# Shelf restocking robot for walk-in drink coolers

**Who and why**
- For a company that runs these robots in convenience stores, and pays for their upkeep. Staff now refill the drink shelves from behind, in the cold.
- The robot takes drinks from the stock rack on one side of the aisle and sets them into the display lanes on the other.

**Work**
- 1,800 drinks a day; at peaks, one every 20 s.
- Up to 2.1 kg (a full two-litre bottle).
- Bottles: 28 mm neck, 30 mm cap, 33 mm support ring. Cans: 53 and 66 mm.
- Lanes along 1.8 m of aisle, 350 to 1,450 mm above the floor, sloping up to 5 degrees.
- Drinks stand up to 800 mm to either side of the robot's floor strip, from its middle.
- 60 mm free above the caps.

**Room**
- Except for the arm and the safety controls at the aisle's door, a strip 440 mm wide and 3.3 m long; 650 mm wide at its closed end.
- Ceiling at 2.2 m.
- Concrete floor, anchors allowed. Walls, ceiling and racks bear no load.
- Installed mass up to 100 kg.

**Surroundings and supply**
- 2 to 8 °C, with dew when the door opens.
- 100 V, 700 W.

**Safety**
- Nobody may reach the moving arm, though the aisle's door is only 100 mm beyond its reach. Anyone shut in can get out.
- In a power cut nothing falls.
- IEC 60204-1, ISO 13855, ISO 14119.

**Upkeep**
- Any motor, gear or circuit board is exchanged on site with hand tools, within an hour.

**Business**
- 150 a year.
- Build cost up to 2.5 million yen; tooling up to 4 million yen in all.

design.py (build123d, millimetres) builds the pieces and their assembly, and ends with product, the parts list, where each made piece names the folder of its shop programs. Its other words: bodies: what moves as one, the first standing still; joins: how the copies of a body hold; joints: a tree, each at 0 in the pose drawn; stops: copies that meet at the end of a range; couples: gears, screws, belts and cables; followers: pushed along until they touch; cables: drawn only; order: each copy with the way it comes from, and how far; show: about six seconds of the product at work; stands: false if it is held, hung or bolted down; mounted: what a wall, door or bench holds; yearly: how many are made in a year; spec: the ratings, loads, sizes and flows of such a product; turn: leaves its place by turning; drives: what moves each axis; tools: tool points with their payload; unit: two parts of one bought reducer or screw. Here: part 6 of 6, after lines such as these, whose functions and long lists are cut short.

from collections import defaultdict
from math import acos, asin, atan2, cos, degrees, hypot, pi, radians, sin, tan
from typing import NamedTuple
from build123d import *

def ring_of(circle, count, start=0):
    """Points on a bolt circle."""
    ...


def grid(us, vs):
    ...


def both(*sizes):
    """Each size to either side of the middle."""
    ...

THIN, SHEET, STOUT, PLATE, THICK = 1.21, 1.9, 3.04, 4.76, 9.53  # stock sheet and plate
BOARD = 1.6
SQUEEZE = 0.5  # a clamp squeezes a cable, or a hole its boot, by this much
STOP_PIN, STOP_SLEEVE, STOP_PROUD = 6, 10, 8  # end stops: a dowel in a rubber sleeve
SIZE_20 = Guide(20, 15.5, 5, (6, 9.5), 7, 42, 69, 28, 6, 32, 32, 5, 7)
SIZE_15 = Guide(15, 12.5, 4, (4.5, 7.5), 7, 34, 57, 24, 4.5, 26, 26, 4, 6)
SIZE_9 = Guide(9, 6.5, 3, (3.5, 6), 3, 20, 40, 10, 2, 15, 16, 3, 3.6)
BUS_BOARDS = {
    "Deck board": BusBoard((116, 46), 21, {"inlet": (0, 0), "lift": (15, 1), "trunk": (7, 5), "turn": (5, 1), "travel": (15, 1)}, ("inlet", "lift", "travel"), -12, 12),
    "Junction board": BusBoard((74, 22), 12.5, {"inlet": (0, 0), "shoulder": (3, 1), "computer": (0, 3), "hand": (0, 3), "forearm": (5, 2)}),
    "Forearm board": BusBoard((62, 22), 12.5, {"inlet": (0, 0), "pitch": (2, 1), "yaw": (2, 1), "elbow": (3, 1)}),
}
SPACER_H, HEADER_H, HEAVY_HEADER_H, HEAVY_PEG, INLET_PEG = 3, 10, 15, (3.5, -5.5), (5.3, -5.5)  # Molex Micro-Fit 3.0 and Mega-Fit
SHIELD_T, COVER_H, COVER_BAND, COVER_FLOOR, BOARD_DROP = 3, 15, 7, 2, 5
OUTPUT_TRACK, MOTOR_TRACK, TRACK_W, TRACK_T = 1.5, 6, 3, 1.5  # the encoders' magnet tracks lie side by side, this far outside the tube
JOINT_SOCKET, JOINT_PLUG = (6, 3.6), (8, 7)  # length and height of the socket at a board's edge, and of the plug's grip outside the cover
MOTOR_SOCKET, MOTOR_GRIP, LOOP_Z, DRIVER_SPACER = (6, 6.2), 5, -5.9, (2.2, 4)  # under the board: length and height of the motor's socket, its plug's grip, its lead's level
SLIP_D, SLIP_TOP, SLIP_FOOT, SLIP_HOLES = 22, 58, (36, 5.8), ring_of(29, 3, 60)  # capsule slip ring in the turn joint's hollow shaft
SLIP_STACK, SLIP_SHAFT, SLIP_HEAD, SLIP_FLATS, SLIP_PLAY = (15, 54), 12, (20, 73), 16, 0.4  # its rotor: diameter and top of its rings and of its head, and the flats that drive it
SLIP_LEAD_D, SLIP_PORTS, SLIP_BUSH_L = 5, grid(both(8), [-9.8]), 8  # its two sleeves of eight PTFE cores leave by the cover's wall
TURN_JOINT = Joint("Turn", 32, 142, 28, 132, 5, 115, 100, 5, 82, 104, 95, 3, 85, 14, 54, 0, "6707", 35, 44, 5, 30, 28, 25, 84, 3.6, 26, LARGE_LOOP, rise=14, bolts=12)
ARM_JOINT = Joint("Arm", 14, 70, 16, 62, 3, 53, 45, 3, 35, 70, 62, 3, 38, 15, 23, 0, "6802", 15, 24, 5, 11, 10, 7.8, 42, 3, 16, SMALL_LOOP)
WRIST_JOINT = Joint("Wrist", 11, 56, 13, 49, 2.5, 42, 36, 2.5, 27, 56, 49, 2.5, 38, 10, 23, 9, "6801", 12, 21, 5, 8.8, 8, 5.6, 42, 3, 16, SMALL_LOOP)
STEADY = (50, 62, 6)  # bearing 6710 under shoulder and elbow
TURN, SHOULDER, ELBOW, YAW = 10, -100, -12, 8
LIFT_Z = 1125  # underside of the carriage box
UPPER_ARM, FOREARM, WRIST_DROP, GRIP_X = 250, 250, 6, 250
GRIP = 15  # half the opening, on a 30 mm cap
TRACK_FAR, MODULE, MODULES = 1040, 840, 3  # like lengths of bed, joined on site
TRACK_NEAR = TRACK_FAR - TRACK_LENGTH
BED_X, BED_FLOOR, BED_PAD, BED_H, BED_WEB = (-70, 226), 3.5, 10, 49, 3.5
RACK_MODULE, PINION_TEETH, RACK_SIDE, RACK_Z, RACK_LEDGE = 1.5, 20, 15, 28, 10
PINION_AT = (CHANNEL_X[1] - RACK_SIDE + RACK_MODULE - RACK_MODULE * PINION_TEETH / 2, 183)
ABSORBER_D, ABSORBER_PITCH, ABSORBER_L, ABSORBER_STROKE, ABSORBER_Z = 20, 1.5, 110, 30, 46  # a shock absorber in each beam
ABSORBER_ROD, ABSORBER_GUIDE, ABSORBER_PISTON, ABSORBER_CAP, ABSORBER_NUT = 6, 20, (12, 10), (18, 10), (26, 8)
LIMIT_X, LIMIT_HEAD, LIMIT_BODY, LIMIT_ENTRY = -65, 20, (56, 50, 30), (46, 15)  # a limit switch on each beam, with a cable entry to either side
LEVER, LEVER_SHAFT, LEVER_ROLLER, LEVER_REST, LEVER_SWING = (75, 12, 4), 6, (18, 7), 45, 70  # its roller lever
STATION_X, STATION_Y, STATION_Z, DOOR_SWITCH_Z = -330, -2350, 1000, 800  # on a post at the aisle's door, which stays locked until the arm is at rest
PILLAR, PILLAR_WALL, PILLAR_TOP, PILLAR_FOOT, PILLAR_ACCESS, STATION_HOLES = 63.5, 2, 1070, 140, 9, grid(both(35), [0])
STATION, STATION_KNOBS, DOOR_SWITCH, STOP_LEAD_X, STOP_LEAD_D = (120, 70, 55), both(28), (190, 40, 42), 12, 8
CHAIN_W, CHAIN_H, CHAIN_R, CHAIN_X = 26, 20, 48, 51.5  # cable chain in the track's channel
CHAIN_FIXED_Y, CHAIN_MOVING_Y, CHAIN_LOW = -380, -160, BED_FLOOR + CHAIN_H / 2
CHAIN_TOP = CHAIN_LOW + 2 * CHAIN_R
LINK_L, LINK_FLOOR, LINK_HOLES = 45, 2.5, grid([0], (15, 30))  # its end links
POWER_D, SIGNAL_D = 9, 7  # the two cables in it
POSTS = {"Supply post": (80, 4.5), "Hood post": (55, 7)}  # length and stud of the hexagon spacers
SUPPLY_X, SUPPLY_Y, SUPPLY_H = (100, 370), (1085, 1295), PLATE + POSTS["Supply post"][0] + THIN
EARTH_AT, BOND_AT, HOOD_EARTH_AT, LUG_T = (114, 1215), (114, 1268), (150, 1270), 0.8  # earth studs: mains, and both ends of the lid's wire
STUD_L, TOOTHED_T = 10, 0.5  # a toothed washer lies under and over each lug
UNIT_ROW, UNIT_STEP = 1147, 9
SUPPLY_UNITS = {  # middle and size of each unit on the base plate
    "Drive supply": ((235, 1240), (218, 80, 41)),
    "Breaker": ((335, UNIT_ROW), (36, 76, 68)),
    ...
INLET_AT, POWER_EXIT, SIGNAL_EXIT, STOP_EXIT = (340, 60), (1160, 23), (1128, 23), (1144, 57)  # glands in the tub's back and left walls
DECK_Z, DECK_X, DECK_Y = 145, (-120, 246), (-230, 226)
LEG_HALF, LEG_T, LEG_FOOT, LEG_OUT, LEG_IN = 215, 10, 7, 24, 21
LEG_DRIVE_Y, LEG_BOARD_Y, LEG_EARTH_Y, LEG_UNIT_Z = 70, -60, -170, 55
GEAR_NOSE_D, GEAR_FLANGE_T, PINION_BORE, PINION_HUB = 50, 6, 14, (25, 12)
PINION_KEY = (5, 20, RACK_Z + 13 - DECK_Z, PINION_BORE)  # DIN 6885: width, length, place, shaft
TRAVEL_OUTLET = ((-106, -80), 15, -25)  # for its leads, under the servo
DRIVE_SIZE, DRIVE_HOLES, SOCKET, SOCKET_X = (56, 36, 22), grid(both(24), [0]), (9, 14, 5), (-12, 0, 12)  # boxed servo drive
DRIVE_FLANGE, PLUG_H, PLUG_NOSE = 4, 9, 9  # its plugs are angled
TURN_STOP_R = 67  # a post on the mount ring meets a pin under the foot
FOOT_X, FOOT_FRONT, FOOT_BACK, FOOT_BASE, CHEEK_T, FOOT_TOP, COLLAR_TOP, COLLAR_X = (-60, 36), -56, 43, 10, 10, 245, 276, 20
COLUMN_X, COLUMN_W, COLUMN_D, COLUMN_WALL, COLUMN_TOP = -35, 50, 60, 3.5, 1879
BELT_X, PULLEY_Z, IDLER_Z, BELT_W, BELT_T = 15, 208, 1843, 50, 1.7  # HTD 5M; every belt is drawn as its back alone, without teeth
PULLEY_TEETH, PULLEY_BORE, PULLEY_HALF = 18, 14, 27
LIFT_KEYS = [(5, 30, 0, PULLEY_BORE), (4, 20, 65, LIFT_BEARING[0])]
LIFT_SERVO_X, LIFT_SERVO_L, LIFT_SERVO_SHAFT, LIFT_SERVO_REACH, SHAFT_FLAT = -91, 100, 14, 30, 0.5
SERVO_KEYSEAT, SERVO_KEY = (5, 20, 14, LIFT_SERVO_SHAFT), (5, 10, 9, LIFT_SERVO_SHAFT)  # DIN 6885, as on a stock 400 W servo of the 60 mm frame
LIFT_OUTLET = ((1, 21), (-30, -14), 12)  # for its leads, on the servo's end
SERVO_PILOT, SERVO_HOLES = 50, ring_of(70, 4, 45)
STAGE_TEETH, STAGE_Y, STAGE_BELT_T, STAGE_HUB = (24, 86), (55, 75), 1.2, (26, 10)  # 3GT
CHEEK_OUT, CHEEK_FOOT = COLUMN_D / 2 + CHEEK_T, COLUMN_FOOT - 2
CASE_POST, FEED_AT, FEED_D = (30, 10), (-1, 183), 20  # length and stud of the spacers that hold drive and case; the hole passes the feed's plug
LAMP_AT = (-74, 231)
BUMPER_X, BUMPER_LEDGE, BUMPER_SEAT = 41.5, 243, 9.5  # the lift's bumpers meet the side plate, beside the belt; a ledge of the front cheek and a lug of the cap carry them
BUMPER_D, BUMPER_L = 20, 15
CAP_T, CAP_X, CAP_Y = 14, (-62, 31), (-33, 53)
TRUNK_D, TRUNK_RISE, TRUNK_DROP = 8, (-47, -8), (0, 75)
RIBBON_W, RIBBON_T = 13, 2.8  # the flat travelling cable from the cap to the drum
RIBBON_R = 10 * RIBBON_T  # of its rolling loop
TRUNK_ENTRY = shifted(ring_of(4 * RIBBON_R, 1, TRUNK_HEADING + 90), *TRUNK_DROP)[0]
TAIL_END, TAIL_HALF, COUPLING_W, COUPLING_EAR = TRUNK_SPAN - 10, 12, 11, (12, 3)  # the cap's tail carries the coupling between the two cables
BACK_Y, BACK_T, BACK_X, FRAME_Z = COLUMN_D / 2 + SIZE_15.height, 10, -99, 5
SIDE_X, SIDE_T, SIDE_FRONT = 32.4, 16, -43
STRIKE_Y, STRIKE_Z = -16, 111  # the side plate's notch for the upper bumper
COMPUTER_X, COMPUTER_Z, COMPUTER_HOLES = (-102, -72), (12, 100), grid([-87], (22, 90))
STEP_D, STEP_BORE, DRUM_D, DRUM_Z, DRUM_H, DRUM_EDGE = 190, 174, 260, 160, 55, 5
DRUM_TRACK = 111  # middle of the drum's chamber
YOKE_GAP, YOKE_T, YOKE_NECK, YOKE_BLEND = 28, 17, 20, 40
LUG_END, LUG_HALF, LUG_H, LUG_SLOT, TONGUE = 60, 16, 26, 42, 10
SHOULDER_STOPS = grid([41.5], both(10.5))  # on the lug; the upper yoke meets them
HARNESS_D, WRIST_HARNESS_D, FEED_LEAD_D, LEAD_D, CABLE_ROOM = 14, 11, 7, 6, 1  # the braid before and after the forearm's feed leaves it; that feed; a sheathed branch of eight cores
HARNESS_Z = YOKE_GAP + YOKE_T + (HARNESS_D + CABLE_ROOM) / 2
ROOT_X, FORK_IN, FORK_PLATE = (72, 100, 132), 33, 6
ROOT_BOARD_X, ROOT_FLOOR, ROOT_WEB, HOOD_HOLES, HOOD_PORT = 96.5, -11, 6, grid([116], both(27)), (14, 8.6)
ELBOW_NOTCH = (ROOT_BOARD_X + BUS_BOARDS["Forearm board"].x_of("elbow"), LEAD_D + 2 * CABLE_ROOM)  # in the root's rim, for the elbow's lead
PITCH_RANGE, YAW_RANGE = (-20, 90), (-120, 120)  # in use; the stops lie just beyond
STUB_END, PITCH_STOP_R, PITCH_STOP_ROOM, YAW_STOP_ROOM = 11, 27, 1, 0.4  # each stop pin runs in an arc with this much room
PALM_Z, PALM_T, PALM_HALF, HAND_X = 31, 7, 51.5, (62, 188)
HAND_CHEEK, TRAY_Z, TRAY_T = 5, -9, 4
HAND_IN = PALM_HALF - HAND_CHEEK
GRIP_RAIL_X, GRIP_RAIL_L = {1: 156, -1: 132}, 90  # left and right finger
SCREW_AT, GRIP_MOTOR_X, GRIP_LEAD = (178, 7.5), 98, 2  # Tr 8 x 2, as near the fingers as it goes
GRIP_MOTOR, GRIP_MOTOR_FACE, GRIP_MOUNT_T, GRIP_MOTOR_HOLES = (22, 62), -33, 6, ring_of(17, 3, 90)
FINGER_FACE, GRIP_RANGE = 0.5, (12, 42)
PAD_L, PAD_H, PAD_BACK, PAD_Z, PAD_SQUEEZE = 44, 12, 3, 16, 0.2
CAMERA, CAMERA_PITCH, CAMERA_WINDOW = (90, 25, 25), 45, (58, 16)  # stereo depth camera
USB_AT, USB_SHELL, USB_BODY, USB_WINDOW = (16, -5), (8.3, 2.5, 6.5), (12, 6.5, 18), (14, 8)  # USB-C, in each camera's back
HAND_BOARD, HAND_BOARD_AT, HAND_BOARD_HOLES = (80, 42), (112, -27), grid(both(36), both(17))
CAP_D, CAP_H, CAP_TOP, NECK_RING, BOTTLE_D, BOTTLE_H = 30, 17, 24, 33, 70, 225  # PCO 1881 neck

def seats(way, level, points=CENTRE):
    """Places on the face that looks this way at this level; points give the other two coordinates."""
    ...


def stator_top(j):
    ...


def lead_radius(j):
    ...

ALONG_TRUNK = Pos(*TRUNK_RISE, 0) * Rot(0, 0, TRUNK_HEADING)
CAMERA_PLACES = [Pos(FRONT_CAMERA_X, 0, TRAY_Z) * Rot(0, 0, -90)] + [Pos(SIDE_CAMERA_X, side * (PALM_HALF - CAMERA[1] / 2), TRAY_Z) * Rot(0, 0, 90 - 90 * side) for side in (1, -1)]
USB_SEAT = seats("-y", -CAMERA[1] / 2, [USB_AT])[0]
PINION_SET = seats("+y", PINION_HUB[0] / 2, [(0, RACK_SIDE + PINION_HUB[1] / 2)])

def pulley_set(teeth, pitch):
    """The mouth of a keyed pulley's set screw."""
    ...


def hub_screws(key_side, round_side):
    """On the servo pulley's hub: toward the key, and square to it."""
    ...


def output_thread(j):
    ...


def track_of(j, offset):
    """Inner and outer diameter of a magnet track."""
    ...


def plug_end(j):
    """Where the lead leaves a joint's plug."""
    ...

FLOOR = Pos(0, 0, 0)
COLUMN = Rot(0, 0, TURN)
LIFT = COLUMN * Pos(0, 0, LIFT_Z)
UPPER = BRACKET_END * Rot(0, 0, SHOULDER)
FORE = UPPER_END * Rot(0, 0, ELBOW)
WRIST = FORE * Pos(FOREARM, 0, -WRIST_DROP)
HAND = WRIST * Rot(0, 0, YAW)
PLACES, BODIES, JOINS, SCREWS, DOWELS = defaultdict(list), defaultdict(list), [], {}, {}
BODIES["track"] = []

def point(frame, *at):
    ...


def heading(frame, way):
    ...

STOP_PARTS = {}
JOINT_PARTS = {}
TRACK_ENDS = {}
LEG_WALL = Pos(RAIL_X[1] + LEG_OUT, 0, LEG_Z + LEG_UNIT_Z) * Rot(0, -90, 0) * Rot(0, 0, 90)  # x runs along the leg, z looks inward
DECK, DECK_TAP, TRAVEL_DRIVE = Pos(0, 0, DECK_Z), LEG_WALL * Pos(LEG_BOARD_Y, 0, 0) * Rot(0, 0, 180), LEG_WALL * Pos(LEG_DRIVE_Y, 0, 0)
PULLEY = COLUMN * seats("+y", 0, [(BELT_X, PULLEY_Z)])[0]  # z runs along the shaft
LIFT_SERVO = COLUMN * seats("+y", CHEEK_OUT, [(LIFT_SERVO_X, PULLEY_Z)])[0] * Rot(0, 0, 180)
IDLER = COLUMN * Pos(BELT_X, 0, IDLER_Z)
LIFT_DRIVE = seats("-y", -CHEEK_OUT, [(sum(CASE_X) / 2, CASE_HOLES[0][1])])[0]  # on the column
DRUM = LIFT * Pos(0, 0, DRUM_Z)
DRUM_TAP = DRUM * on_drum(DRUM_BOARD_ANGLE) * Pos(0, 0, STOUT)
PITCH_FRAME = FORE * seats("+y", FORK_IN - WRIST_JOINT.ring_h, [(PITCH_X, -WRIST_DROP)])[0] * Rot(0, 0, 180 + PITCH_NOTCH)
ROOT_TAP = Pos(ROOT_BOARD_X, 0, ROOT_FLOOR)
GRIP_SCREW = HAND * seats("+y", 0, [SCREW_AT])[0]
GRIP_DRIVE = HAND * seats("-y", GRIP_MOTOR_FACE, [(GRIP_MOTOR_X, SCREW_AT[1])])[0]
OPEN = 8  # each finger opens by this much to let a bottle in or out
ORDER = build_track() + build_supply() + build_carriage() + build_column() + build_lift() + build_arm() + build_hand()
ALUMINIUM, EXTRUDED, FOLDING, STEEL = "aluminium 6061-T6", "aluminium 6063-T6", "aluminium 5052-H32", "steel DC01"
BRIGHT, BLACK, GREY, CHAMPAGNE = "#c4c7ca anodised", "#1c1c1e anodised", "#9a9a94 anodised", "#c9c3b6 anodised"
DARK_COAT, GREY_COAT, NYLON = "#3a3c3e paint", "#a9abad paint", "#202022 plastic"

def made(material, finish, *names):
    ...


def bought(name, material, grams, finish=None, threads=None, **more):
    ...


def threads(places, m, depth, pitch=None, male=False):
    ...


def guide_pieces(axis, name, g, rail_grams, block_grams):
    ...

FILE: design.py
def joint_pieces(j, watts, grams):
    gear, motor = f"strain wave reducer size {j.size}, 100:1, with crossed-roller bearing", f"frameless motor {j.stator_d} mm, 48 V {watts} W"
    ring, output, wave, stator, rotor = grams
    pieces = made(ALUMINIUM, CHAMPAGNE, f"{j.name} housing") | made("stainless steel 303", "stainless steel", f"{j.name} shaft") | made(ALUMINIUM, BLACK, f"{j.name} shield", f"{j.name} cover", f"{j.name} encoder tube")
    units = {"gear ring": bought(gear, "steel", ring, "blackened steel"), "gear output": bought(gear, "steel", output, "steel", threads(seats("+z", j.top, j.output_holes), j.output_screw, output_thread(j))),
             "wave generator": bought(gear, "steel", wave), "stator": bought(motor, "steel", stator, "copper"), "rotor": bought(motor, "steel", rotor),
             "seal": bought(f"shaft seal {j.shaft_d}x{j.bearing_d - 3}", "rubber NBR", round(j.shaft_d / 30, 1), "black rubber"),
             "lead bush": bought(f"cable bush for {j.lead_d} mm, {j.bearing_w + SHIELD_T} long", "rubber EPDM", 0.1, "black rubber"),
             "plug": bought(f"keyed flat plug, 8 poles, {j.socket_w} wide, {8 if j is TURN_JOINT else 4} A", "PA6", round(j.socket_w / 8), "black plastic"),
             "motor plug": bought(f"keyed flat plug, {5 if j.brake_l else 3} poles, {15 if j is TURN_JOINT else 8} A peak", "PA6", 0.5, "white plastic"),
             "shaft clip": bought(f"single-turn retaining ring for a shaft of {j.shaft_d}", "spring steel", round(j.shaft_d / 55, 1), "steel", flexible=True),
             "bore clip": bought(f"single-turn retaining ring for a bore of {j.bearing_d}", "spring steel", round(j.bearing_d / 55, 1), "steel", flexible=True),
             "motor encoder": bought(f"magnet ring {track_of(j, MOTOR_TRACK)[1]:g} on a hub of bore {j.shaft_d}, 64 poles", "steel", round(j.shaft_d / 2.5), "blackened steel"),
             "output encoder": bought(f"magnet ring {j.tube_d}x{j.tube_d + 6}x1.5, nonius track", "steel", round(j.tube_d / 8), "blackened steel"),
             "driver": bought(f"round servo drive board {j.board_d} mm, 48 V {15 if j is TURN_JOINT else 8} A, CAN, two encoder read heads, quick-stop and safe torque-off inputs, brake output", "FR4", round(j.board_d ** 2 / 200), "green plastic")}
    if j.brake_l:
        units |= {"brake": bought("spring brake 24 V 4 W, 0.2 Nm", "steel", 48), "brake disc": bought("spring brake 24 V 4 W, 0.2 Nm", "steel", 8, "brass")}
    return pieces | {f"{j.name} {name}": unit for name, unit in units.items()}


# The servos, their drives, the joints' motors, brakes and boards, the computer and the supply units have the sizes and ratings of
# their class, not of one maker's type
SERVO_200 = "servo gear motor 48 V 200 W, 10:1 right-angle planetary, brake, absolute encoder"
SERVO_400 = "servo motor 48 V 400 W, brake 1.6 Nm, absolute encoder"
GRIP_GEAR_MOTOR, SCREW_SET, RACK_SET = "gear motor 24 V 20 W, 5.4:1, with encoder", "lead screw Tr8x2, left and right, with brass nuts", "rack and pinion, module 1.5, 20 teeth"
IDLER_UNIT, DEPTH_CAMERA = "idler pulley HTD 5M, 18 teeth, on ball bearings", "stereo depth camera 90x25x25, USB, 5 V 3 W"
STOP_STATION = "control station IP65 with emergency stop switch, two contacts, and key switch for reset and overtravel release"
SLIP_RING = "capsule slip ring 22 mm, gold contacts, 16 circuits: 2 of 15 A, 4 of 8 A, 2 of 4 A, 8 for signals and CAN"
GUARD_LOCK = "guard-locking safety switch ISO 14119, 1300 N, spring-locked, solenoid 24 V 6 W to unlock, two contacts for door and bolt, escape release"
ABSORBER = f"hydraulic shock absorber M20x1.5, stroke {ABSORBER_STROKE}, 50 J, self-compensating for 50 to 200 kg, with return spring, cap and built-in stop"
LIMIT_SWITCH = "limit switch EN 50047, IP67, two positive-opening contacts 24 V 2 A, sprung roller lever, opens at 15 degrees, two M16 glands"
PIECES = {
    **made(EXTRUDED, BRIGHT, "Track bed", "Far beam", "Near beam", "Column"), **made(EXTRUDED, BLACK, "Leg"),

    **made(FOLDING, DARK_COAT, "Left cover", "Right cover", "Left end cover", "Right end cover"), **made(FOLDING, GREY_COAT, "Supply base", "Left wall", "Right wall", "Pillar foot"), **made(EXTRUDED, GREY_COAT, "Stop pillar"),
    **made("foam", "black rubber", "Lid gasket"), **made("stainless steel 304", "stainless steel", "Column shim"),
    **made(STEEL, "#242526 paint", "Motor hood"), **made(STEEL, GREY_COAT, "Supply hood"),
    **made(FOLDING, BRIGHT, "Cable guide", "Front plate", "Clamp plate", "Slip ring dog"), **made(FOLDING, DARK_COAT, "Deck", "Deck cover", "Skirt", "Case lid"), **made(FOLDING, BLACK, "Roof plate", "Drum floor", "Drum", "Pulley flange"),
    **made(ALUMINIUM, BRIGHT, "Foot flange", "Palm", "Left slider", "Right slider", "Motor mount", "Drive pulley", "Belt clamp", "Jack block"), **made("stainless steel 303", "stainless steel", "Lift shaft"),
    **made(ALUMINIUM, GREY, "Bracket", "Upper yoke", "Lower yoke", "Web"),
    **made(ALUMINIUM, BLACK, "Mount ring", "Foot plate", "Front cheek", "Back cheek", "Motor plate", "Top cap", "Idler fork", "Back plate", "Side plate", "Step ring", "Drum core", "Lug", "Forearm root", "Drive plate", "Idle plate",
           "Wrist pulley", "Wrist stub", "Cradle", "Left cheek", "Right cheek"),
    **made("PA12", NYLON, "Trail hanger", "Trunk guide", "Stage guard", "Drive case", "Hatch", "Forearm hood", "Belt cover", "Hand tray"), **made("ABS V0", NYLON, "Box front", "Box back"),
    **made("PA12", "#e8e8e4 plastic", "Trunk clamp"), **made("PA12", "#a4a7aa plastic", "Cable bridge", "Hump"), **made("PA12", "#ead6a4 plastic", "Left finger", "Right finger"),
    **made("rubber NBR", "#e2dcc8 plastic", "Pad"), **made("FR4", "green plastic", *BUS_BOARDS, "Hand board"),
    **joint_pieces(TURN_JOINT, 200, (1350, 1400, 290, 290, 80)), **joint_pieces(ARM_JOINT, 100, (190, 130, 35, 65, 15)), **joint_pieces(WRIST_JOINT, 50, (100, 65, 18, 42, 11)),
    **guide_pieces("Travel", "linear guide size 20, stainless", SIZE_20, 5230, 240), **guide_pieces("Lift", "linear guide size 15, stainless", SIZE_15, 2040, 150), **guide_pieces("Grip", "linear guide size 9, long block", SIZE_9, 33, 26),
    **{f"Bearing {kind} {ring}": {"bought": f"BEARING {kind}"} for kind in ("6802", "6801", "6901") for ring in ("inner", "outer")},
    **{f"Bearing {kind} {ring}": bought(f"ball bearing {kind}", "steel", g) for kind, grams in (("6710", (13, 24)), ("6707", (6, 10)), ("MR115", (0.5, 1.1))) for ring, g in zip(("inner", "outer"), grams)},
    **{piece: {"bought": f"{dict(Cap='ISO4762', Lug='ISO4762', Button='ISO7380', Flat='ISO10642', Set='ISO4026')[kind]} M{m}x{length}", "finish": "stainless steel"} for piece, (kind, m, length) in SCREWS.items()},
    "Lug screw M5x16": {"bought": "ISO4762 M5x16", "material": "alloy steel 42CrMo4", "finish": "zinc steel"},  # class 10.9, zinc flake, tightened to 7 kN
    **{piece: {"bought": f"ISO2338 {d}x{length}"} for piece, (d, length) in DOWELS.items()}, "Stop sleeve": bought("rubber sleeve 6x10x8, 80 Shore A", "rubber NBR", 0.5, "black rubber"),
    "Diamond pin": bought("diamond locating pin, head 3, press shank 4x8, hardened", "steel", 0.9),
    **{f"Wave washer {d}": bought(f"bearing preload wave washer for a bore of {d}", "spring steel", round(d / 150, 1), "steel", flexible=True)
       for d in (TURN_JOINT.bearing_d, ARM_JOINT.bearing_d, WRIST_JOINT.bearing_d, STEADY[1])},
    "Rack": bought(RACK_SET, "steel", 3860), "Pinion": bought(RACK_SET, "steel", 95, "steel", threads(PINION_SET, 4, (PINION_HUB[0] - PINION_BORE) / 2)),
    "Travel servo": bought(SERVO_200, "aluminium", 2400, "black paint"), "Travel shaft": bought(SERVO_200, "steel", 190),
    "Lift servo": bought(SERVO_400, "aluminium", 1300, "black paint", threads(seats("+z", 0, SERVO_HOLES), 4, 9)), "Lift rotor": bought(SERVO_400, "steel", 380),
    "Servo drive": bought("servo drive 48 V 10 A, 30 A peak, CAN, quick-stop and safe torque-off inputs, brake output", "aluminium", 60, "black paint"),
    "Status lamp": bought("indicator lamp, red, 24 V 0.2 W", "plastic", 0.4, "#ff2a2a plastic"),
    "Lift pulley": bought("timing pulley HTD 5M, 18 teeth, 50 wide, keyed", "aluminium", 55, "aluminium", threads(pulley_set(PULLEY_TEETH, 5), 4, 6.5)),
    "Idler": bought(IDLER_UNIT, "aluminium", 70), "Idler sleeve": bought(IDLER_UNIT, "steel", 22),
    "Servo pulley": bought("timing pulley 3GT, 24 teeth, 20 wide, bore 14, with keyed hub", "steel", 64, "steel",
                           [t for p, depth in zip(hub_screws(STAGE_HUB[0] / 2, STAGE_HUB[0] / 2), (3.7, 6)) for t in threads([p], 4, depth)]),
    "Stage pulley": bought("timing pulley 3GT, 86 teeth, 20 wide, keyed", "aluminium", 290, "aluminium", threads(pulley_set(STAGE_TEETH[1], 3), 4, 34.2)),
    "Lift belt": bought("timing belt HTD 5M, 50 wide, steel cords", "TPU", 750, "black rubber"), "Stage belt": bought("high-torque timing belt 384-3GT, 20 wide", "rubber CR", 20, "black rubber"),
    "Pitch belt": bought("timing belt 300-5M, 15 wide, polyurethane with carbon cords", "TPU", 16, "black rubber"), "Grip belt": bought("timing belt 200-2GT, 4 wide", "rubber CR", 1.2, "black rubber"),
    **{f"Key {w}x{length}": bought(f"parallel key DIN 6885 A {w}x{w}x{length}", "steel", round(w * w * length / 130, 1)) for w, length, _, _ in (*LIFT_KEYS, SERVO_KEY, PINION_KEY)},
    "Shock absorber": bought(ABSORBER, "steel", 195, "blackened steel", threads(seats("+z", 0), ABSORBER_D, ABSORBER_L, ABSORBER_PITCH, True)), "Absorber plunger": bought(ABSORBER, "steel", 35),
    "Absorber nut": bought("lock nut M20x1.5, 26 across flats", "steel", 17, "zinc steel", threads(seats("+z", 0), ABSORBER_D, ABSORBER_NUT[1], ABSORBER_PITCH)),
    "Limit switch": bought(LIMIT_SWITCH, "plastic", 100, "black plastic"), "Limit lever": bought(LIMIT_SWITCH, "steel", 30),
    "Bumper": bought("polyurethane buffer 20x15, M6, 90 Shore A", "TPU", 10, "black rubber", threads(seats("+z", 0), 6, 6, male=True)),
    "Drive supply": bought("power supply 100 V to 48 V, 600 W, cooled through its base", "aluminium", 1000), "Logic supply": bought("power supply 100 V to 24 V, 120 W", "aluminium", 250),
    "Breaker": bought("earth-leakage breaker 100 V 10 A", "plastic", 190, "white plastic"), "Contactor": bought("contactor 48 V 25 A, 24 V coil", "plastic", 230, "grey plastic"),
    "Safety relay": bought("two-channel safety relay 24 V, with monitored reset, instant and 0.5 s delayed contacts, and an unlock output after 2 s", "plastic", 140, "yellow plastic"),
    "Terminal block": bought("terminal block, 12 poles, 32 A, with fuses of 20, 6, 4 and 1 A", "plastic", 70, "grey plastic"),
    "Braking chopper": bought("braking chopper with resistor, on at 54 V, 50 W, 800 W peak", "aluminium", 180),
    "Breaker boot": bought("sealing boot for a breaker's handle, for a 30 hole", "silicone", 3, "grey plastic"), "Sealing washer": {"bought": "NYLON M4"},
    "Chain link": bought("end link of the cable chain 26x20, radius 48, 1.19 m", "PA6", 7, "black plastic"),
    "Stop station": bought(STOP_STATION, "plastic", 190, "yellow plastic", threads(seats("-z", 0, STATION_HOLES), 4, 10)),
    "Stop button": bought(STOP_STATION, "plastic", 25, "red plastic"), "Reset switch": bought(STOP_STATION, "steel", 45),
    "Door switch": bought(GUARD_LOCK, "plastic", 400, "black plastic", threads(seats("-z", 0, STATION_HOLES), 4, 10)), "Escape release": bought(GUARD_LOCK, "plastic", 8, "red plastic"),
    "Cable gland": {"bought": "GLAND M16", "finish": "black plastic"}, "Cable gland nut": bought("lock nut M16x1.5", "plastic", 1, "black plastic", threads(seats("+z", 0), 16, 4, 1.5)),
    "Trail gland": bought("cable gland M20x1.5, for 7 to 13 mm", "PA6", 9, "black plastic", threads(seats("+z", 0), 20, 8, 1.5, True)),
    "Trail gland nut": bought("lock nut M20x1.5", "plastic", 1.5, "black plastic", threads(seats("+z", 0), 20, 4, 1.5)), "Earth nut": {"bought": "ISO4032 M4"},
    "Earth stud": {"bought": f"STUD M4x{STUD_L}"}, "Toothed washer": bought("toothed lock washer DIN 6798 A 4.3", "stainless steel", 0.1),
    **{piece: bought(f"hexagon spacer M4x{length:.0f}", "brass", round(0.34 * length), "steel", threads(seats("+z", length), 4, 10) + threads(seats("+z", 0), 4, stud, male=True)) for piece, (length, stud) in POSTS.items()},
    "Case post": bought("hexagon spacer M3x30", "brass", 7, "steel", threads(seats("+z", CASE_POST[0]), 3, 10) + threads(seats("+z", 0), 3, CASE_POST[1], male=True)),
    "Camera plug": bought("USB-C plug, moulded on its lead", "plastic", 2, "black plastic"),
    "Plug": bought("keyed angled plug, 3 power contacts 15 A (30 A peak) for 1.5 mm2, 8 signal contacts", "PA6", 3, "black plastic"), "Earth lug": bought("ring terminal M4, protective earth", "brass", 1.4),
    "Trunk gland": bought("cable gland M20x1.5 with strain relief, for flat cable 13x2.8", "PA6", 11, "black plastic", threads(seats("+z", 0), 20, 8, 1.5, True)),
    "Trunk coupling": bought("keyed angled connector, 8 poles, 8 A, moulded on the flat cable", "PA6", 7, "black plastic"),
    "Slip ring": bought(SLIP_RING, "aluminium", 70, "black paint", threads(seats("-z", COVER_FLOOR - COVER_H, SLIP_HOLES), 3, SLIP_FOOT[1])), "Slip ring rotor": bought(SLIP_RING, "brass", 40, "black plastic"),
    "Slip ring bush": bought(f"cable bush for {SLIP_LEAD_D} mm, {SLIP_BUSH_L} long", "rubber EPDM", 0.1, "black rubber"), "Driver spacer": bought("spacer sleeve 2.2x4x5", "brass", 0.4),
    "Drum grommet": bought("oval grommet for a slot of 48x26 in 3 mm sheet", "rubber EPDM", 1, "black rubber"),
    "Rivet nut": bought("rivet nut M3, flush head", "aluminium", 0.3, "aluminium", threads(seats("+z", -0.05), 3, 8.95)),  # without its rim and bulge
    "Board spacer": bought("spacer sleeve 2.7x5x3", "PA6", 0.05, "white plastic"), "Insert M3": {"bought": "INSERT M3x4"}, "Insert M2.5": {"bought": "INSERT M2.5x4"},
    "Computer": bought("vision computer with fan, fieldbus master and radio, 24 V 25 W", "aluminium", 420, "black paint", threads(seats("+y", BACK_Y, COMPUTER_HOLES) + seats("-y", SIDE_FRONT, COMPUTER_HOLES), 3, 8)),
    "Camera": bought(DEPTH_CAMERA, "aluminium", 70, "#c8c8c6 paint", threads(seats("+z", 0, grid(both(CAMERA_PITCH / 2), [0])), 3, 6)), "Camera window": bought(DEPTH_CAMERA, "glass", 3, "#14161c plastic"),
    "Hand lamp": bought("LED lamp, white, 24 V 2 W", "plastic", 4, "white plastic"),
    "Grip motor": bought(GRIP_GEAR_MOTOR, "steel", 110, "steel", threads(seats("+z", 0, GRIP_MOTOR_HOLES), 2, 4)), "Grip shaft": bought(GRIP_GEAR_MOTOR, "steel", 3),
    "Motor pulley": bought("timing pulley 2GT, 20 teeth, 4 bore", "aluminium", 1.3), "Screw pulley": bought("timing pulley 2GT, 20 teeth, 5 bore", "aluminium", 1.2),
    "Lead screw": bought(SCREW_SET, "steel", 36), "Lead nut": bought(SCREW_SET, "brass", 6),
    "Bottle": bought("PET bottle of tea, 600 ml", "PET", 640, "#c8781e plastic", threads(seats("+z", -1.5), 26, 12, 3, True), prop=True),
    "Bottle cap": bought("bottle cap, 28 mm", "PP", 3, "white plastic", threads(seats("+z", -1.5), 26, 12, 3), prop=True),
}


def hinge(name, on, moves, frame, way="+z", **more):
    return {"name": name, "type": "hinge", "on": on, "moves": moves, "at": point(frame, 0, 0, 0), "axis": heading(frame, way)} | more


def slide(name, on, moves, frame, way, **more):
    return hinge(name, on, moves, frame, way, **more) | {"type": "slide"}


def about(pose, low, high):
    return [round(low - pose, 2), round(high - pose, 2)]


RUN_OUT = LEG_HALF + ABSORBER_CAP[1]
TRAVEL = [TRACK_NEAR + RUN_OUT, TRACK_FAR - RUN_OUT]  # from stop to stop, with the absorbers pushed home; the controller stays 5 short of their caps
STROKE = [BUMPER_LEDGE + BUMPER_L - LIFT_Z - FRAME_Z, COLUMN_TOP - BUMPER_L - LIFT_Z - STRIKE_Z]
GEARED = {"turn": "turn", "shoulder": "shoulder", "elbow": "elbow", "pitch": "pitch output", "yaw": "yaw"}
# Rated is the motor's lasting torque through its gearing (a strain-wave gear passes 70%), or the gear's own limit if that is less.
# Turn     0.6 Nm x 100; its gear bears 137 Nm. Its bearing is allowed a tilting moment of 580 Nm; arm and payload at full reach make 50,
#          and travel at its set 1.5 m/s2 adds 45 with the lift high.
# Arm      0.15 Nm x 100; the gear's 7.8 Nm is the limit.
# Wrist    0.1 Nm x 100; its gear bears 8.9 Nm on average and 11 at the peak. The pitch belt adds 30:20;
#          it pulls 285 N under the payload and 630 N at the peak, and is allowed about 700.
# Travel   0.64 Nm x 10 at 90% on 15 mm; full speed is 3,820 rpm, above the servo's rated 3,000 and below its 5,000.
# Lift     1.27 Nm x 86:24 at 95% on 14.3 mm, against 133 N of weight. Its brake holds 400 N. The first belt pulls 111 N,
#          140 N under the brake and 220 N at the peak, and is allowed about 400; the servo's key then bears 36 MPa.
#          A run into a bumper at full speed and peak force squeezes it 4.5 of the 5 that the carriage has to spare.
# Lug      The loaded arm at full reach bends its face with 38 Nm or twists it with 36, and bends it with 88 at the lift's rated force.
#          Four screws at 7 kN keep the face shut to 126 Nm; friction holds 50 Nm of twist, and the dowels 75 more at 120 MPa.
# Grip     0.02 Nm x 5.4 at 80% into Tr 8 x 2 at 45%, shared by two fingers; the thread locks itself.
#          At stall a finger twists its block with 8.6 Nm of the 18 that it bears.
RATINGS = {"turn": (40, 100, 120), "shoulder": (7.8, 20, 180), "elbow": (7.8, 20, 180), "pitch": (10, 15, 90), "yaw": (7, 11, 180)}  # rated and peak Nm, deg/s

# ---------------------------------------------------------------- electrics
# Mains    100 V, 7 A: cord, breaker, then both supplies. Tub and lid each have an earth stud on bare metal, with only metal in the
#          stack and toothed washers to lock it; the power cable's earth core ends likewise on the carriage's leg.
# 48 V     12.5 A (25 A for 2 s): drive supply, contactor, 20 A fuse. The braking chopper lies on the robot's side of the contactor.
#          The controller holds all drives together to 450 W.
# 24 V     5 A: logic supply, 6 A fuse. It feeds the drives' logic, computer and lamps, and no motor or brake.
# BRAKE    24 V through the safety relay's delayed contacts, 4 A fuse. It alone feeds the brake coils (1 A), the drives' safe
#          torque-off inputs and the grip motor's bridge (2 A peak).
# RUN      24 V through the relay's instant contacts, 1 A fuse, to the quick-stop input of each drive and of the hand board.
# Stop     IEC 60204-1 category 1, on all eight drives. The stop button and the guard lock's contacts (door shut and bolted) lie in series
#          in both channels of the relay. Either drops RUN at once, and every axis ramps to rest within 0.4 s. After 0.5 s BRAKE and the
#          contactor drop, whatever the drives do: the brakes of lift, travel, pitch and yaw close. Turn, shoulder and elbow carry no weight
#          about their axes and stay at rest. The grip's screw locks itself and keeps the bottle. Only the key switch resets the relay.
# Limits   the stop lead loops through the limit switch at each end of the track, which has a contact in each channel. It opens as the
#          carriage meets the absorber, so the travel brake closes only after the absorber's stroke. Held in its second position, the
#          key switch bridges these two switches alone, and the controller then only backs the carriage off.
# Door     it lies within 800 of the arm's reach (ISO 13855), so a spring keeps it bolted, also without power. The relay feeds the
#          lock's solenoid (0.25 A) 2 s after a stop. The escape release opens it from inside, and a key from outside.
# Bus      eight cores: 48 V, 24 V, their returns, BRAKE, RUN and the CAN pair; the computer is its master. Up to the deck board, and on to
#          travel and lift, 48 V runs in 2.5 and 1.5 mm2 on Mega-Fit headers (23 A). All else is on Micro-Fit (8.5 A): power cores of 0.75 mm2
#          in trunk, flat cable and forearm feed, 0.34 to 0.5 in the branches, each behind its own fuses; RUN and CAN are 0.25 mm2.
#          A bus board's inlet has more poles than its branches (Micro-Fit 10 against 8, Mega-Fit 4 against 2), which share one pin-out.
#          The CAN pair runs from the deck board to the hand board, and ends in 120 ohms on each; the chain's cables don't carry it.
#          Trunk and lift feed cross the turn joint on the slip ring. The plugs' housings go on after the cables are drawn in.
# Harness  the forearm's feed (7), the hand's (6) and three USB leads (3) in a braid of 14; beyond the forearm's hood the last four, in 11.
# Servos   travel and lift each have a drive (10 A, 30 A peak) with three plugs: bus; motor (1.5 mm2) and brake; encoder and lamp.
# Joints   each has its driver board on the motor's shield (turn 15 A, the others 8 A), with a read head under each encoder ring and the
#          bus plug at its edge. A pigtail of PTFE cores brings the phases (turn 1 mm2, the others 0.34), and in the wrist also the
#          brake (0.14), to a second plug under the board, which lies open until the cover goes on.
# Hand     the hand board drives the grip motor (0.9 A, 2 A peak) from BRAKE, counts its encoder and switches both lamps; two gates
#          block the bridge's inputs without RUN. The cameras' USB leads (5 V, 0.6 A each) run in the harness's braid to the computer.
# Each cable is drawn as one sheath for all its cores, and so is the cable chain with its two cables. The plugs on the
# bus boards and the hand board are left out
def cable(d, *legs, finish="black rubber", radius=None):
    """Each leg is a body, its frame and corners, which are rounded to this radius, or to three diameters. Between legs the cable hangs free."""
    through = []
    for body, frame, *corners in legs:
        points = [(frame * Pos(*c)).position for c in corners]
        ways = [(b - a).normalized() for a, b in zip(points, points[1:])]
        marks = [(points[0], ways[0])]
        for p, a, b in zip(points[1:], ways, ways[1:]):
            reach = (radius or 3 * d) * tan(radians(a.get_angle(b)) / 2)
            marks += [(p - a * reach, a), (p + b * reach, b)]
        marks.append((points[-1], ways[-1]))
        marks = [m for m, before in zip(marks, [None] + marks) if not before or (m[0] - before[0]).length > 1]
        through += [[body, [round(v, 1) for v in p], [round(v, 3) for v in way]] for p, way in marks]
    return {"d": d, "finish": finish, "through": through}


def wire(d, *corners, finish="black rubber"):
    """It stays with the track."""
    return cable(d, ("track", FLOOR, *corners), finish=finish)


def terminal(name, side, x):
    """On the front (-1) or back (1) step of a unit in the supply box."""
    (middle_x, middle_y), (_, width, height) = SUPPLY_UNITS[name]
    return middle_x + x, middle_y + side * (width - UNIT_STEP) / 2, PLATE + 0.7 * height


def jumper(d, start, end, z, colour):
    """An arch from one terminal to another."""
    a, b = terminal(*start), terminal(*end)
    return wire(d, a, (*a[:2], z), (*b[:2], z), b, finish=f"{colour} plastic")


def limit_lead(end, side):
    """Three corners: from the floor up, and into the left (-1) or right (1) gland of a limit switch."""
    _, y, z = point(TRACK_ENDS[end]["switch"], 0, *LIMIT_ENTRY)
    x = LIMIT_X + side * (STOP_LEAD_X - LIMIT_X)
    return [(x, y, STOP_LEAD_Z), (x, y, z), (LIMIT_X + side * LIMIT_BODY[0] / 2, y, z)]


def round_drum(*marks, inward=0):
    """Corners in the drum's chamber, from angles and heights."""
    return [(*ring_of(2 * (DRUM_TRACK + 2 - inward), 1, angle)[0], z) for angle, z in marks]


def header(board, frame, port, out, heavy=False):
    """Two corners: the top of a bus board's header, and this far out from it."""
    b = BUS_BOARDS[board]
    y, top = (b.heavy_row, HEAVY_HEADER_H) if heavy else (b.row, HEADER_H)
    return [point(frame, b.x_of(port), y, SPACER_H + BOARD + top + z) for z in (0, out)]


def deck_port(port, out, heavy=False):
    return header("Deck board", DECK_TAP, port, out, heavy)


def drum_port(port, out):
    return header("Junction board", DRUM.inverse() * DRUM_TAP, port, out)


def root_port(port, out):
    return header("Forearm board", ROOT_TAP, port, out)


def drive_plug(frame, k, out):
    """Likewise from a servo drive's plug."""
    return [point(frame, SOCKET_X[k], -PLUG_NOSE - y, DRIVE_SIZE[2] + PLUG_H / 2) for y in (0, out)]


def joint_plug(axis, frame, out):
    """Likewise into a joint's plug, as seen in this frame."""
    parts = JOINT_PARTS[axis]
    return [point(frame.inverse() * parts["board"], plug_end(parts["joint"]) + x, 0, JOINT_SOCKET[1] / 2) for x in (out, 0)]


def pigtail(parts):
    """From the windings through the shield and the board's notch, and in a service loop to its plug."""
    j, r = parts["joint"], -lead_radius(parts["joint"])
    return cable(j.lead_d, (parts["body"], parts["board"], (r, 0, stator_top(j) - j.stator_l - j.rim + BOARD_DROP), *((x, y, LOOP_Z) for x, y in ((r, 0), *j.loop))))


def slip_lead(k, out):
    """Two corners, into the slip ring's foot."""
    y, z = SLIP_PORTS[k]
    return [point(JOINT_PARTS["turn"]["board"], x, y, BOARD_DROP + z) for x in (out, SLIP_FOOT[0] / 2 * cos(asin(2 * y / SLIP_FOOT[0])))]


TRUNK_LOOP, CAP_GROOVE = 725, COLUMN_TOP + CAP_T + SQUEEZE - TRUNK_D / 2
CHAIN_LOOP = CHAIN_FIXED_Y - TRAVEL[1] / 2 - CHAIN_R  # at the far end of travel the loop has come up to the fixed link
POWER_X, SIGNAL_X, TRAIL_Z = CHAIN_X - 4, CHAIN_X + 4.5, BED_FLOOR + POWER_D / 2
BARREL_Z = TOOTHED_T + 2.2  # of an earth lug
STOP_LEAD_Y, STOP_LEAD_Z, WIRE_Z = STATION_Y + 26, BED_FLOOR + STOP_LEAD_D / 2, PLATE + BARREL_Z
TERMINAL_X, RELAY_X = (SUPPLY_UNITS[name][0][0] - SUPPLY_UNITS[name][1][0] / 2 for name in ("Terminal block", "Safety relay"))
OUTLET_Y, OUTLET_Z, LIFT_OUTLET_X = PINION_AT[1] - TRAVEL_OUTLET[1], DECK_Z + TRAVEL_OUTLET[2] + 7, LIFT_SERVO_X - LIFT_OUTLET[0][0]
LIFT_PLUG_Y = -CHEEK_OUT - DRIVE_SIZE[2] - PLUG_H / 2
PALM_LINE = PALM_Z + PALM_T + 6
SLIP_Z, GLAND_TOP, HARNESS_START = point(JOINT_PARTS["turn"]["board"], 0, 0, BOARD_DROP + SLIP_HEAD[1])[2], 8, 70
HEADER_TOP, NOTCH_Z = ROOT_FLOOR + SPACER_H + BOARD + HEADER_H, LUG_H - ELBOW_NOTCH[1] / 2
HOOD_Z, HAND_TOP, HARNESS_END = LUG_H + HOOD_PORT[1], HAND_BOARD_AT[1] + BOARD + 6, HAND_BOARD_AT[0] - 31

CABLES = [
    # supply box
    wire(8, (420, 1355, 4), (INLET_AT[0], 1355, INLET_AT[1]), (INLET_AT[0], 1176, INLET_AT[1])),  # mains cord
    wire(2.5, terminal("Breaker", 1, 14), (349, 1192.5, 78), (EARTH_AT[0], 1192.5, 78), (EARTH_AT[0], 1192.5, WIRE_Z), (EARTH_AT[0], EARTH_AT[1] - 14, WIRE_Z), finish="#7fb020 plastic"),  # protective earth
    wire(2.5, (BOND_AT[0], BOND_AT[1] - 14, WIRE_Z), (BOND_AT[0], 1245, WIRE_Z), (BOND_AT[0], 1245, 56), (250, 1225, 56), (250, HOOD_EARTH_AT[1], SUPPLY_H - THIN - BARREL_Z),
         (HOOD_EARTH_AT[0] + 14, HOOD_EARTH_AT[1], SUPPLY_H - THIN - BARREL_Z), finish="#7fb020 plastic"),  # the lid's earth, long enough to lay the lid aside
    jumper(3, ("Breaker", -1, -8), ("Logic supply", -1, 5), 70, "black"), jumper(3, ("Breaker", 1, -10), ("Drive supply", -1, 85), 66, "black"),  # mains
    jumper(4, ("Drive supply", -1, -9), ("Contactor", 1, 0), 62, "red"), jumper(4, ("Contactor", 1, -14), ("Terminal block", 1, 0), 72, "red"),  # 48 V
    jumper(4, ("Contactor", 1, 14), ("Braking chopper", 1, 2), 62, "red"),
    jumper(3, ("Logic supply", -1, -8), ("Safety relay", -1, -1), 74, "blue"), jumper(3, ("Logic supply", -1, -3), ("Terminal block", -1, -8), 79, "blue"),  # 24 V
    jumper(3, ("Safety relay", -1, 6), ("Contactor", -1, 0), 66, "yellow"),  # contactor coil, delayed
    jumper(3, ("Safety relay", -1, -7), ("Terminal block", -1, 0), 66, "orange"),  # BRAKE, delayed, and RUN
    wire(STOP_LEAD_D, (STATION_X + 20, STOP_LEAD_Y, STATION_Z - STATION[0] / 2), (STATION_X + 20, STOP_LEAD_Y, THICK + STOP_LEAD_D / 2 + 1),
         *limit_lead("near", -1)),  # stop station: both channels, their bridge, the reset and the lock's solenoid
    wire(STOP_LEAD_D, *limit_lead("near", 1)[::-1], limit_lead("far", 1)[0], *limit_lead("far", -1)),  # the same cores, from limit switch to limit switch
    wire(STOP_LEAD_D, (RELAY_X, *STOP_EXIT), (CHAIN_X, *STOP_EXIT), *limit_lead("far", 1)[1:]),  # and on to the relay
    wire(LEAD_D, (STATION_X + 20, STATION_Y, DOOR_SWITCH_Z + DOOR_SWITCH[0] / 2), (STATION_X + 20, STATION_Y, STATION_Z - STATION[0] / 2)),  # guard lock: both channels and the solenoid
    # track and floor carriage
    *[wire(d, (TERMINAL_X, *at), (x, *at), (x, TRACK_FAR + 20, TRAIL_Z), (x, CHAIN_FIXED_Y + 4 * LINK_L, TRAIL_Z), (x, CHAIN_FIXED_Y + LINK_L, CHAIN_LOW - 2), (x, CHAIN_FIXED_Y, CHAIN_LOW))
      for d, x, at in ((POWER_D, POWER_X, POWER_EXIT), (SIGNAL_D, SIGNAL_X, SIGNAL_EXIT))],

    cable(CHAIN_R / 3, ("track", FLOOR, (CHAIN_X, CHAIN_FIXED_Y, CHAIN_LOW), (CHAIN_X, CHAIN_LOOP, CHAIN_LOW), (CHAIN_X, CHAIN_LOOP, CHAIN_TOP), (CHAIN_X, CHAIN_LOOP + CHAIN_R + 10, CHAIN_TOP)),
          ("carriage", FLOOR, (CHAIN_X, -LEG_HALF - 10, CHAIN_TOP), (CHAIN_X, CHAIN_MOVING_Y, CHAIN_TOP)), finish="black plastic"),  # the chain
    cable(POWER_D, ("carriage", FLOOR, *deck_port("inlet", 45, True), (POWER_X, -72, CHAIN_TOP), (POWER_X, CHAIN_MOVING_Y, CHAIN_TOP))),
    cable(SIGNAL_D, ("carriage", FLOOR, *deck_port("inlet", 55), (SIGNAL_X, -90, CHAIN_TOP), (SIGNAL_X, CHAIN_MOVING_Y, CHAIN_TOP))),
    cable(2.5, ("carriage", FLOOR, deck_port("inlet", 20, True)[1], point(LEG_WALL, LEG_EARTH_Y + 32, 0, BARREL_Z), point(LEG_WALL, LEG_EARTH_Y + 14, 0, BARREL_Z)), finish="#7fb020 plastic"),  # earth
    cable(7, ("carriage", FLOOR, *deck_port("travel", 55, True), (150, 58, 128), *drive_plug(TRAVEL_DRIVE, 0, 26)[::-1])),  # to the travel drive
    *[cable(3, ("carriage", FLOOR, *deck_port(port, 18), deck_port(port, 26, True)[1])) for port in ("travel", "lift")],  # the signal cores of these two feeds
    cable(7, ("carriage", FLOOR, *drive_plug(TRAVEL_DRIVE, 1, 26), (150, 70, 128), (110, 108, 118), (-46, 108, OUTLET_Z), (-46, OUTLET_Y, OUTLET_Z))),  # travel motor and brake
    cable(5, ("carriage", FLOOR, *drive_plug(TRAVEL_DRIVE, 2, 26), (155, 82, 128), (115, 120, 118), (-34, 120, OUTLET_Z), (-34, OUTLET_Y, OUTLET_Z))),  # its encoder
    cable(LEAD_D, ("carriage", FLOOR, *deck_port("turn", 40), *joint_plug("turn", FLOOR, 40))),  # turn joint
    cable(SLIP_LEAD_D, ("carriage", FLOOR, *deck_port("trunk", 40), (150, -50, 67), *slip_lead(1, 90))), cable(SLIP_LEAD_D, ("carriage", FLOOR, *deck_port("lift", 45, True), *slip_lead(0, 80))),  # to the slip ring
    # column
    cable(TRUNK_D, ("column", COLUMN, (0, 4.2, SLIP_Z), (0, 4.2, 177), (COLUMN_X - 5, TRUNK_RISE[1], 200), (COLUMN_X - 5, TRUNK_RISE[1], COLLAR_TOP), (*TRUNK_RISE, COLLAR_TOP + 100),
                    (*TRUNK_RISE, CAP_GROOVE), point(ALONG_TRUNK, TAIL_END, 0, CAP_GROOVE))),  # trunk; it turns with the column
    cable(RIBBON_T, ("column", COLUMN, (*TRUNK_DROP, COLUMN_TOP), (*TRUNK_DROP, TRUNK_LOOP), (*TRUNK_ENTRY, TRUNK_LOOP), (*TRUNK_ENTRY, TRUNK_LOOP + 40)),
          ("lift", DRUM, (*TRUNK_ENTRY, -40), (*TRUNK_ENTRY, GLAND_TOP)), radius=RIBBON_R),  # flat travelling cable; it is stiff edgewise, toward the column
    cable(5, ("lift", DRUM, (*TRUNK_ENTRY, GLAND_TOP), (*TRUNK_ENTRY, 25), *round_drum((95, 25), (75, 30), (55, 40), inward=12), *round_drum((38, 48), (25, 48), inward=-2), *drum_port("inlet", 30)[::-1])),  # its cores, in a sleeve
    cable(7, ("column", COLUMN, (0, -4.2, SLIP_Z), (0, -4.2, FEED_AT[1]), *drive_plug(LIFT_DRIVE, 2, 27)[::-1])),  # to the lift drive
    cable(7, ("column", COLUMN, *drive_plug(LIFT_DRIVE, 1, 28), (LIFT_OUTLET_X, LIFT_PLUG_Y, 182))),  # lift motor and brake
    cable(5, ("column", COLUMN, *drive_plug(LIFT_DRIVE, 0, 21), (LIFT_OUTLET_X, LIFT_PLUG_Y, 189))),  # its encoder
    cable(1.5, ("column", COLUMN, (-100, -63, PULLEY_Z + LIFT_OUTLET[1][1]), (-100, -63, 214), (-92, -54, LAMP_AT[1]), (LAMP_AT[0] - 4.5, -54, LAMP_AT[1]))),  # status lamp
    # lift carriage and arm
    cable(HARNESS_D, ("lift", DRUM, *round_drum((-HARNESS_START, 20)), *round_drum(*[(-angle, 20) for angle in range(HARNESS_START + 24, 200, 24)], (-220, 40), (-245, 42), (-270, 38), (-292, 28), (49, 17), inward=-5),
                      (116, 34, -22), (148, 27, -12), (174, 21, 11), (196, 18, 9.5)),
          ("upper arm", UPPER, (40, 4, HARNESS_Z), (58, 0, HARNESS_Z), (165, 0, HARNESS_Z), (205, 40, HARNESS_Z)),
          ("forearm", FORE, (38, 32, HARNESS_Z), (66, 0, HARNESS_Z), (ROOT_X[1], 0, HARNESS_Z))),  # harness
    cable(WRIST_HARNESS_D, ("forearm", FORE, (ROOT_X[1], 0, HARNESS_Z), (124, 0, HARNESS_Z), (140, 44, 48), (200, 44, 47), (190, -34, 44), (228, -34, 43)),
          ("hand", HAND, (4, -17, PALM_LINE + 2), (16, 0, PALM_LINE + 2), (34, 0, PALM_LINE), (HARNESS_END, 0, PALM_LINE), (HARNESS_END, 0, HAND_TOP))),  # on to the hand; its bend over the forearm is the wrist's slack
    *[cable(d, ("lift", DRUM, *drum_port(port, out), *round_drum((-45, 8 + out), (-HARNESS_START, 20), inward=side))) for d, port, out, side in ((FEED_LEAD_D, "forearm", 26, -3), (LEAD_D, "hand", 30, 3.5))],  # its two tails
    cable(5, ("lift", DRUM, *drum_port("computer", 24), *round_drum(*[(-angle, 44) for angle in range(22, 160, 18)], inward=-9), (-102, 2, 44), (-102, 2, -42), (-84, 0, COMPUTER_Z[1] - DRUM_Z))),  # computer: 24 V and CAN
    cable(7, ("lift", DRUM, *round_drum((-HARNESS_START, 23), inward=3), *round_drum(*[(-angle, 38) for angle in range(HARNESS_START + 12, 160, 18)], inward=10),
              (-103, -10, 38), (-103, -10, -42), (-84, -12, COMPUTER_Z[1] - DRUM_Z))),  # the cameras' leads, from the harness's end
    cable(LEAD_D, ("lift", DRUM, *drum_port("shoulder", 20), *round_drum((31, 38), (31, -66), inward=10.5), *joint_plug("shoulder", DRUM, 24))),  # shoulder
    cable(LEAD_D, ("forearm", FORE, *root_port("elbow", NOTCH_Z - HEADER_TOP), (ELBOW_NOTCH[0], -36, NOTCH_Z), (45, -62, -23), *joint_plug("elbow", FORE, 18.5))),  # elbow
    cable(FEED_LEAD_D, ("forearm", FORE, (92, 0, HARNESS_Z), *root_port("inlet", HARNESS_Z - HEADER_TOP)[::-1])),  # from the harness to the forearm board
    cable(LEAD_D, ("forearm", FORE, *root_port("pitch", HOOD_Z - HEADER_TOP), (124, -13, HOOD_Z), *joint_plug("pitch", FORE, 11))),  # pitch
    cable(LEAD_D, ("forearm", FORE, *root_port("yaw", HOOD_Z - HEADER_TOP), (120, HOOD_PORT[0], HOOD_Z), (138, HOOD_PORT[0], HOOD_Z), (166, -8, 33), (195, 8, 31), (195, 8, 4)),
          ("cradle", WRIST, *joint_plug("yaw", WRIST, 1.5))),  # yaw; its bend over the pitch joint is the slack for raising the hand
    *[pigtail(parts) for parts in JOINT_PARTS.values()],
    # hand
    cable(2.5, ("hand", HAND, (88, 16, HAND_TOP), (80, 17, SCREW_AT[1]), (80, 38, SCREW_AT[1]), (GRIP_MOTOR_X, 38, SCREW_AT[1]), (GRIP_MOTOR_X, GRIP_MOTOR_FACE + GRIP_MOTOR[1], SCREW_AT[1]))),  # grip motor
    *[cable(1.4, ("hand", HAND, (x, side * 16.5, HAND_TOP), (x, side * 16.5, 21), (x, side * 39, 21), (x - 7, side * HAND_IN, 19)), finish=colour)
      for side in (1, -1) for x, colour in ((115, "red plastic"), (117, "black plastic"))],  # lamps
    *[cable(3, ("hand", HAND, *(point(p * USB_SEAT, 0, 0, USB_BODY[2] + z) for z in (0, 10)), (HARNESS_END + 4, 0, TRAY_Z - 1))) for p in CAMERA_PLACES],  # the cameras' leads, into the harness
]


def swing(radius, gap):
    """The angle over which a pin on this radius closes this gap."""
    return degrees(2 * asin(gap / 2 / radius))


def shoulder_stop():
    """The angle at which the blend of the upper yoke meets a stop on the lug."""
    (x, y), blend = SHOULDER_STOPS[1], ARM_JOINT.d / 2 + YOKE_BLEND
    apart = acos((blend ** 2 + hypot(x, y) ** 2 - (YOKE_BLEND - STOP_SLEEVE / 2) ** 2) / (2 * blend * hypot(x, y)))
    return 180 - degrees(atan2(y, x) + asin((YOKE_NECK + YOKE_BLEND) / blend) - apart)


def beyond(span, angle):
    return span[0] - angle, span[1] + angle


# From stop to stop. The controller keeps the turn within 170 degrees and the shoulder within 120.
SWINGS = {"turn": about(TURN, *both(180 - swing(TURN_STOP_R, (STOP_PIN + STOP_SLEEVE) / 2))), "shoulder": about(SHOULDER, *both(shoulder_stop())),
          "pitch": about(0, *beyond(PITCH_RANGE, swing(PITCH_STOP_R, PITCH_STOP_ROOM))), "yaw": about(YAW, *beyond(YAW_RANGE, swing(WRIST_JOINT.ring_circle / 2, YAW_STOP_ROOM)))}
STRIKERS = {"turn": STOP_PARTS["foot"][0], "shoulder": "Upper yoke-1", "pitch": "Wrist stub-1", "yaw": "Palm-1"}

product = {
    "name": "Drink restocking robot",
    "yearly": 150,
    "pieces": PIECES,
    "bodies": dict(BODIES),
    "joins": JOINS,
    "joints": [
        slide("travel", "track", "carriage", DECK, "+y", range=TRAVEL),
        hinge("pinion", "carriage", "pinion", Pos(*PINION_AT, RACK_Z)),
        *[slide(f"{name} plunger", "track", f"{name} plunger", end["nose"], "-z", range=[0, ABSORBER_STROKE]) for name, end in TRACK_ENDS.items()],
        *[hinge(f"{name} limit lever", "track", f"{name} limit lever", end["switch"], end["swing"], range=[0, LEVER_SWING]) for name, end in TRACK_ENDS.items()],
        hinge("turn", "carriage", "column", DECK, range=SWINGS["turn"]),
        slide("lift", "column", "lift", LIFT, "+z", range=STROKE),
        hinge("lift pulley", "column", "lift pulley", PULLEY),
        hinge("lift motor", "column", "lift motor", LIFT_SERVO),
        hinge("idler", "column", "idler", IDLER, "+y"),
        hinge("shoulder", "lift", "upper arm", UPPER, range=SWINGS["shoulder"]),
        hinge("elbow", "upper arm", "forearm", FORE, range=about(ELBOW, -150, 150), after={"shoulder": -SHOULDER}),
        hinge("pitch", "forearm", "cradle", WRIST, "+y", range=SWINGS["pitch"]),
        hinge("pitch output", "forearm", "pitch output", PITCH_FRAME),
        # The whole yaw range is free only with the hand pointing down. Level, the hand meets the forearm at +92 and -114 degrees,
        # and 20 degrees up at 58 to either side; the controller keeps it inside that, which one range can't say
        hinge("yaw", "cradle", "hand", HAND, range=SWINGS["yaw"]),
        *[hinge(f"{axis} rotor", parts["body"], f"{axis} rotor", parts["frame"]) for axis, parts in JOINT_PARTS.items()],
        slide("grip", "hand", "left finger", HAND * Pos(GRIP_RAIL_X[1], 0, PALM_Z), "+y", range=about(GRIP, *GRIP_RANGE)),
        slide("right finger", "hand", "right finger", HAND * Pos(GRIP_RAIL_X[-1], 0, PALM_Z), "-y"),
        hinge("grip screw", "hand", "grip screw", GRIP_SCREW),
        hinge("grip motor", "hand", "grip motor", GRIP_DRIVE, "-z"),
        slide("bottle", "hand", "bottle", HAND * Pos(GRIP_X, 0, CAP_TOP), "+x", range=[0, 80], loose=True, after={"grip": OPEN}),  # the fingers grip it, and it comes away only when they open
    ],
    "followers": [{"joint": f"{name} {part}", "between": [TRACK_ENDS[name][part], striker], "toward": -1}
                  for name, skirt in (("far", "Skirt-1"), ("near", "Skirt-2")) for part, striker in (("plunger", "Leg-1"), ("limit lever", skirt))],
    "stops": [*[{"joint": "travel", "at": at, "between": ["Leg-1", TRACK_ENDS[name]["plunger"]]} for at, name in zip(TRAVEL, ("near", "far"))],
              {"joint": "lift", "at": STROKE[0], "between": ["Side plate-1", "Bumper-1"]}, {"joint": "lift", "at": STROKE[1], "between": ["Side plate-1", "Bumper-2"]},
              *[{"joint": axis, "at": at, "between": [STRIKERS[axis], STOP_PARTS[axis][k]]} for axis, ends in SWINGS.items() for at, k in zip(ends, (-1, 0))]],
    "couples": [
        # Rack and pinion are a bought set whose mesh lies open and is set at assembly; both are drawn to their pitch lines, without teeth
        {"follows": "pinion", "drive": "travel", "ratio": -360 / (pi * RACK_MODULE * PINION_TEETH), "between": ["Pinion-1", "Rack-1"], "unit": True},
        {"follows": "lift pulley", "drive": "lift", "ratio": -360 / (5 * PULLEY_TEETH), "between": ["Lift pulley-1", "Belt clamp-1"], "belt": "Lift belt-1"},
        {"follows": "idler", "drive": "lift pulley", "between": ["Idler-1", "Lift pulley-1"], "belt": "Lift belt-1"},
        {"follows": "lift motor", "drive": "lift pulley", "between": ["Servo pulley-1", "Stage pulley-1"], "belt": "Stage belt-1"},
        {"follows": "pitch output", "drive": "pitch", "between": ["Drive pulley-1", "Wrist pulley-1"], "belt": "Pitch belt-1"},
        *[{"follows": f"{axis} rotor", "drive": GEARED[axis], "ratio": -101 if axis == "elbow" else 101, "between": [parts["gear"][2], parts["gear"][1]], "unit": True} for axis, parts in JOINT_PARTS.items()],
        {"follows": "grip screw", "drive": "grip", "ratio": 360 / GRIP_LEAD, "between": ["Lead screw-1", "Lead nut-1"], "unit": True},
        {"follows": "right finger", "drive": "grip screw", "ratio": GRIP_LEAD / 360, "between": ["Lead nut-2", "Lead screw-1"], "unit": True},
        {"follows": "grip motor", "drive": "grip screw", "between": ["Motor pulley-1", "Screw pulley-1"], "belt": "Grip belt-1"},
    ],
    "drives": [
        {"joint": "travel", "by": ["Travel servo-1", "Travel shaft-1"], "rated": 380, "peak": 750, "speed": 600, "brake": True},
        {"joint": "lift", "by": ["Lift servo-1", "Lift rotor-1"], "rated": 300, "peak": 600, "speed": 500, "brake": True},
        *[{"joint": axis, "by": JOINT_PARTS[axis]["motor"], "rated": rated, "peak": peak, "speed": speed, "brake": bool(JOINT_PARTS[axis]["joint"].brake_l)} for axis, (rated, peak, speed) in RATINGS.items()],
        {"joint": "grip", "by": ["Grip motor-1", "Grip shaft-1"], "rated": 60, "peak": 120, "speed": 55, "brake": False},
    ],
    "tools": [{"on": "Palm-1", "at": point(HAND, GRIP_X, 0, PAD_Z), "payload_kg": 2.1}],
    "cables": CABLES,
    "order": ORDER,
    "show": [
        {"move": {"travel": -300, "lift": -250, "turn": -45, "shoulder": 33, "elbow": -31, "yaw": -46}, "seconds": 1.6},
        {"move": {"pitch": 12, "lift": -290}, "seconds": 0.4},
        {"move": {"grip": 25}, "seconds": 0.5},
        {"move": {"grip": 0}, "seconds": 0.5},
        {"move": {"pitch": 0, "lift": -250}, "seconds": 0.4},
        {"move": {"travel": 300, "lift": 300, "turn": 100, "shoulder": 0, "elbow": -70, "yaw": -20}, "seconds": 2},
        {"move": {"travel": 0, "lift": 0, "turn": 0, "shoulder": 0, "elbow": 0, "yaw": 0}, "seconds": 1.6},
    ],
    "stands": False,
    # The fitter levels the beds on their screws, grouts under the pads and sets the floor anchors. These and the door with its tongue aren't drawn
    "mounted": [*(f"Track bed-{k + 1}" for k in range(MODULES)), "Supply base-1", "Pillar foot-1"],
    "spec": {"grams": 76000, "volts": 100, "watts": 700},
}
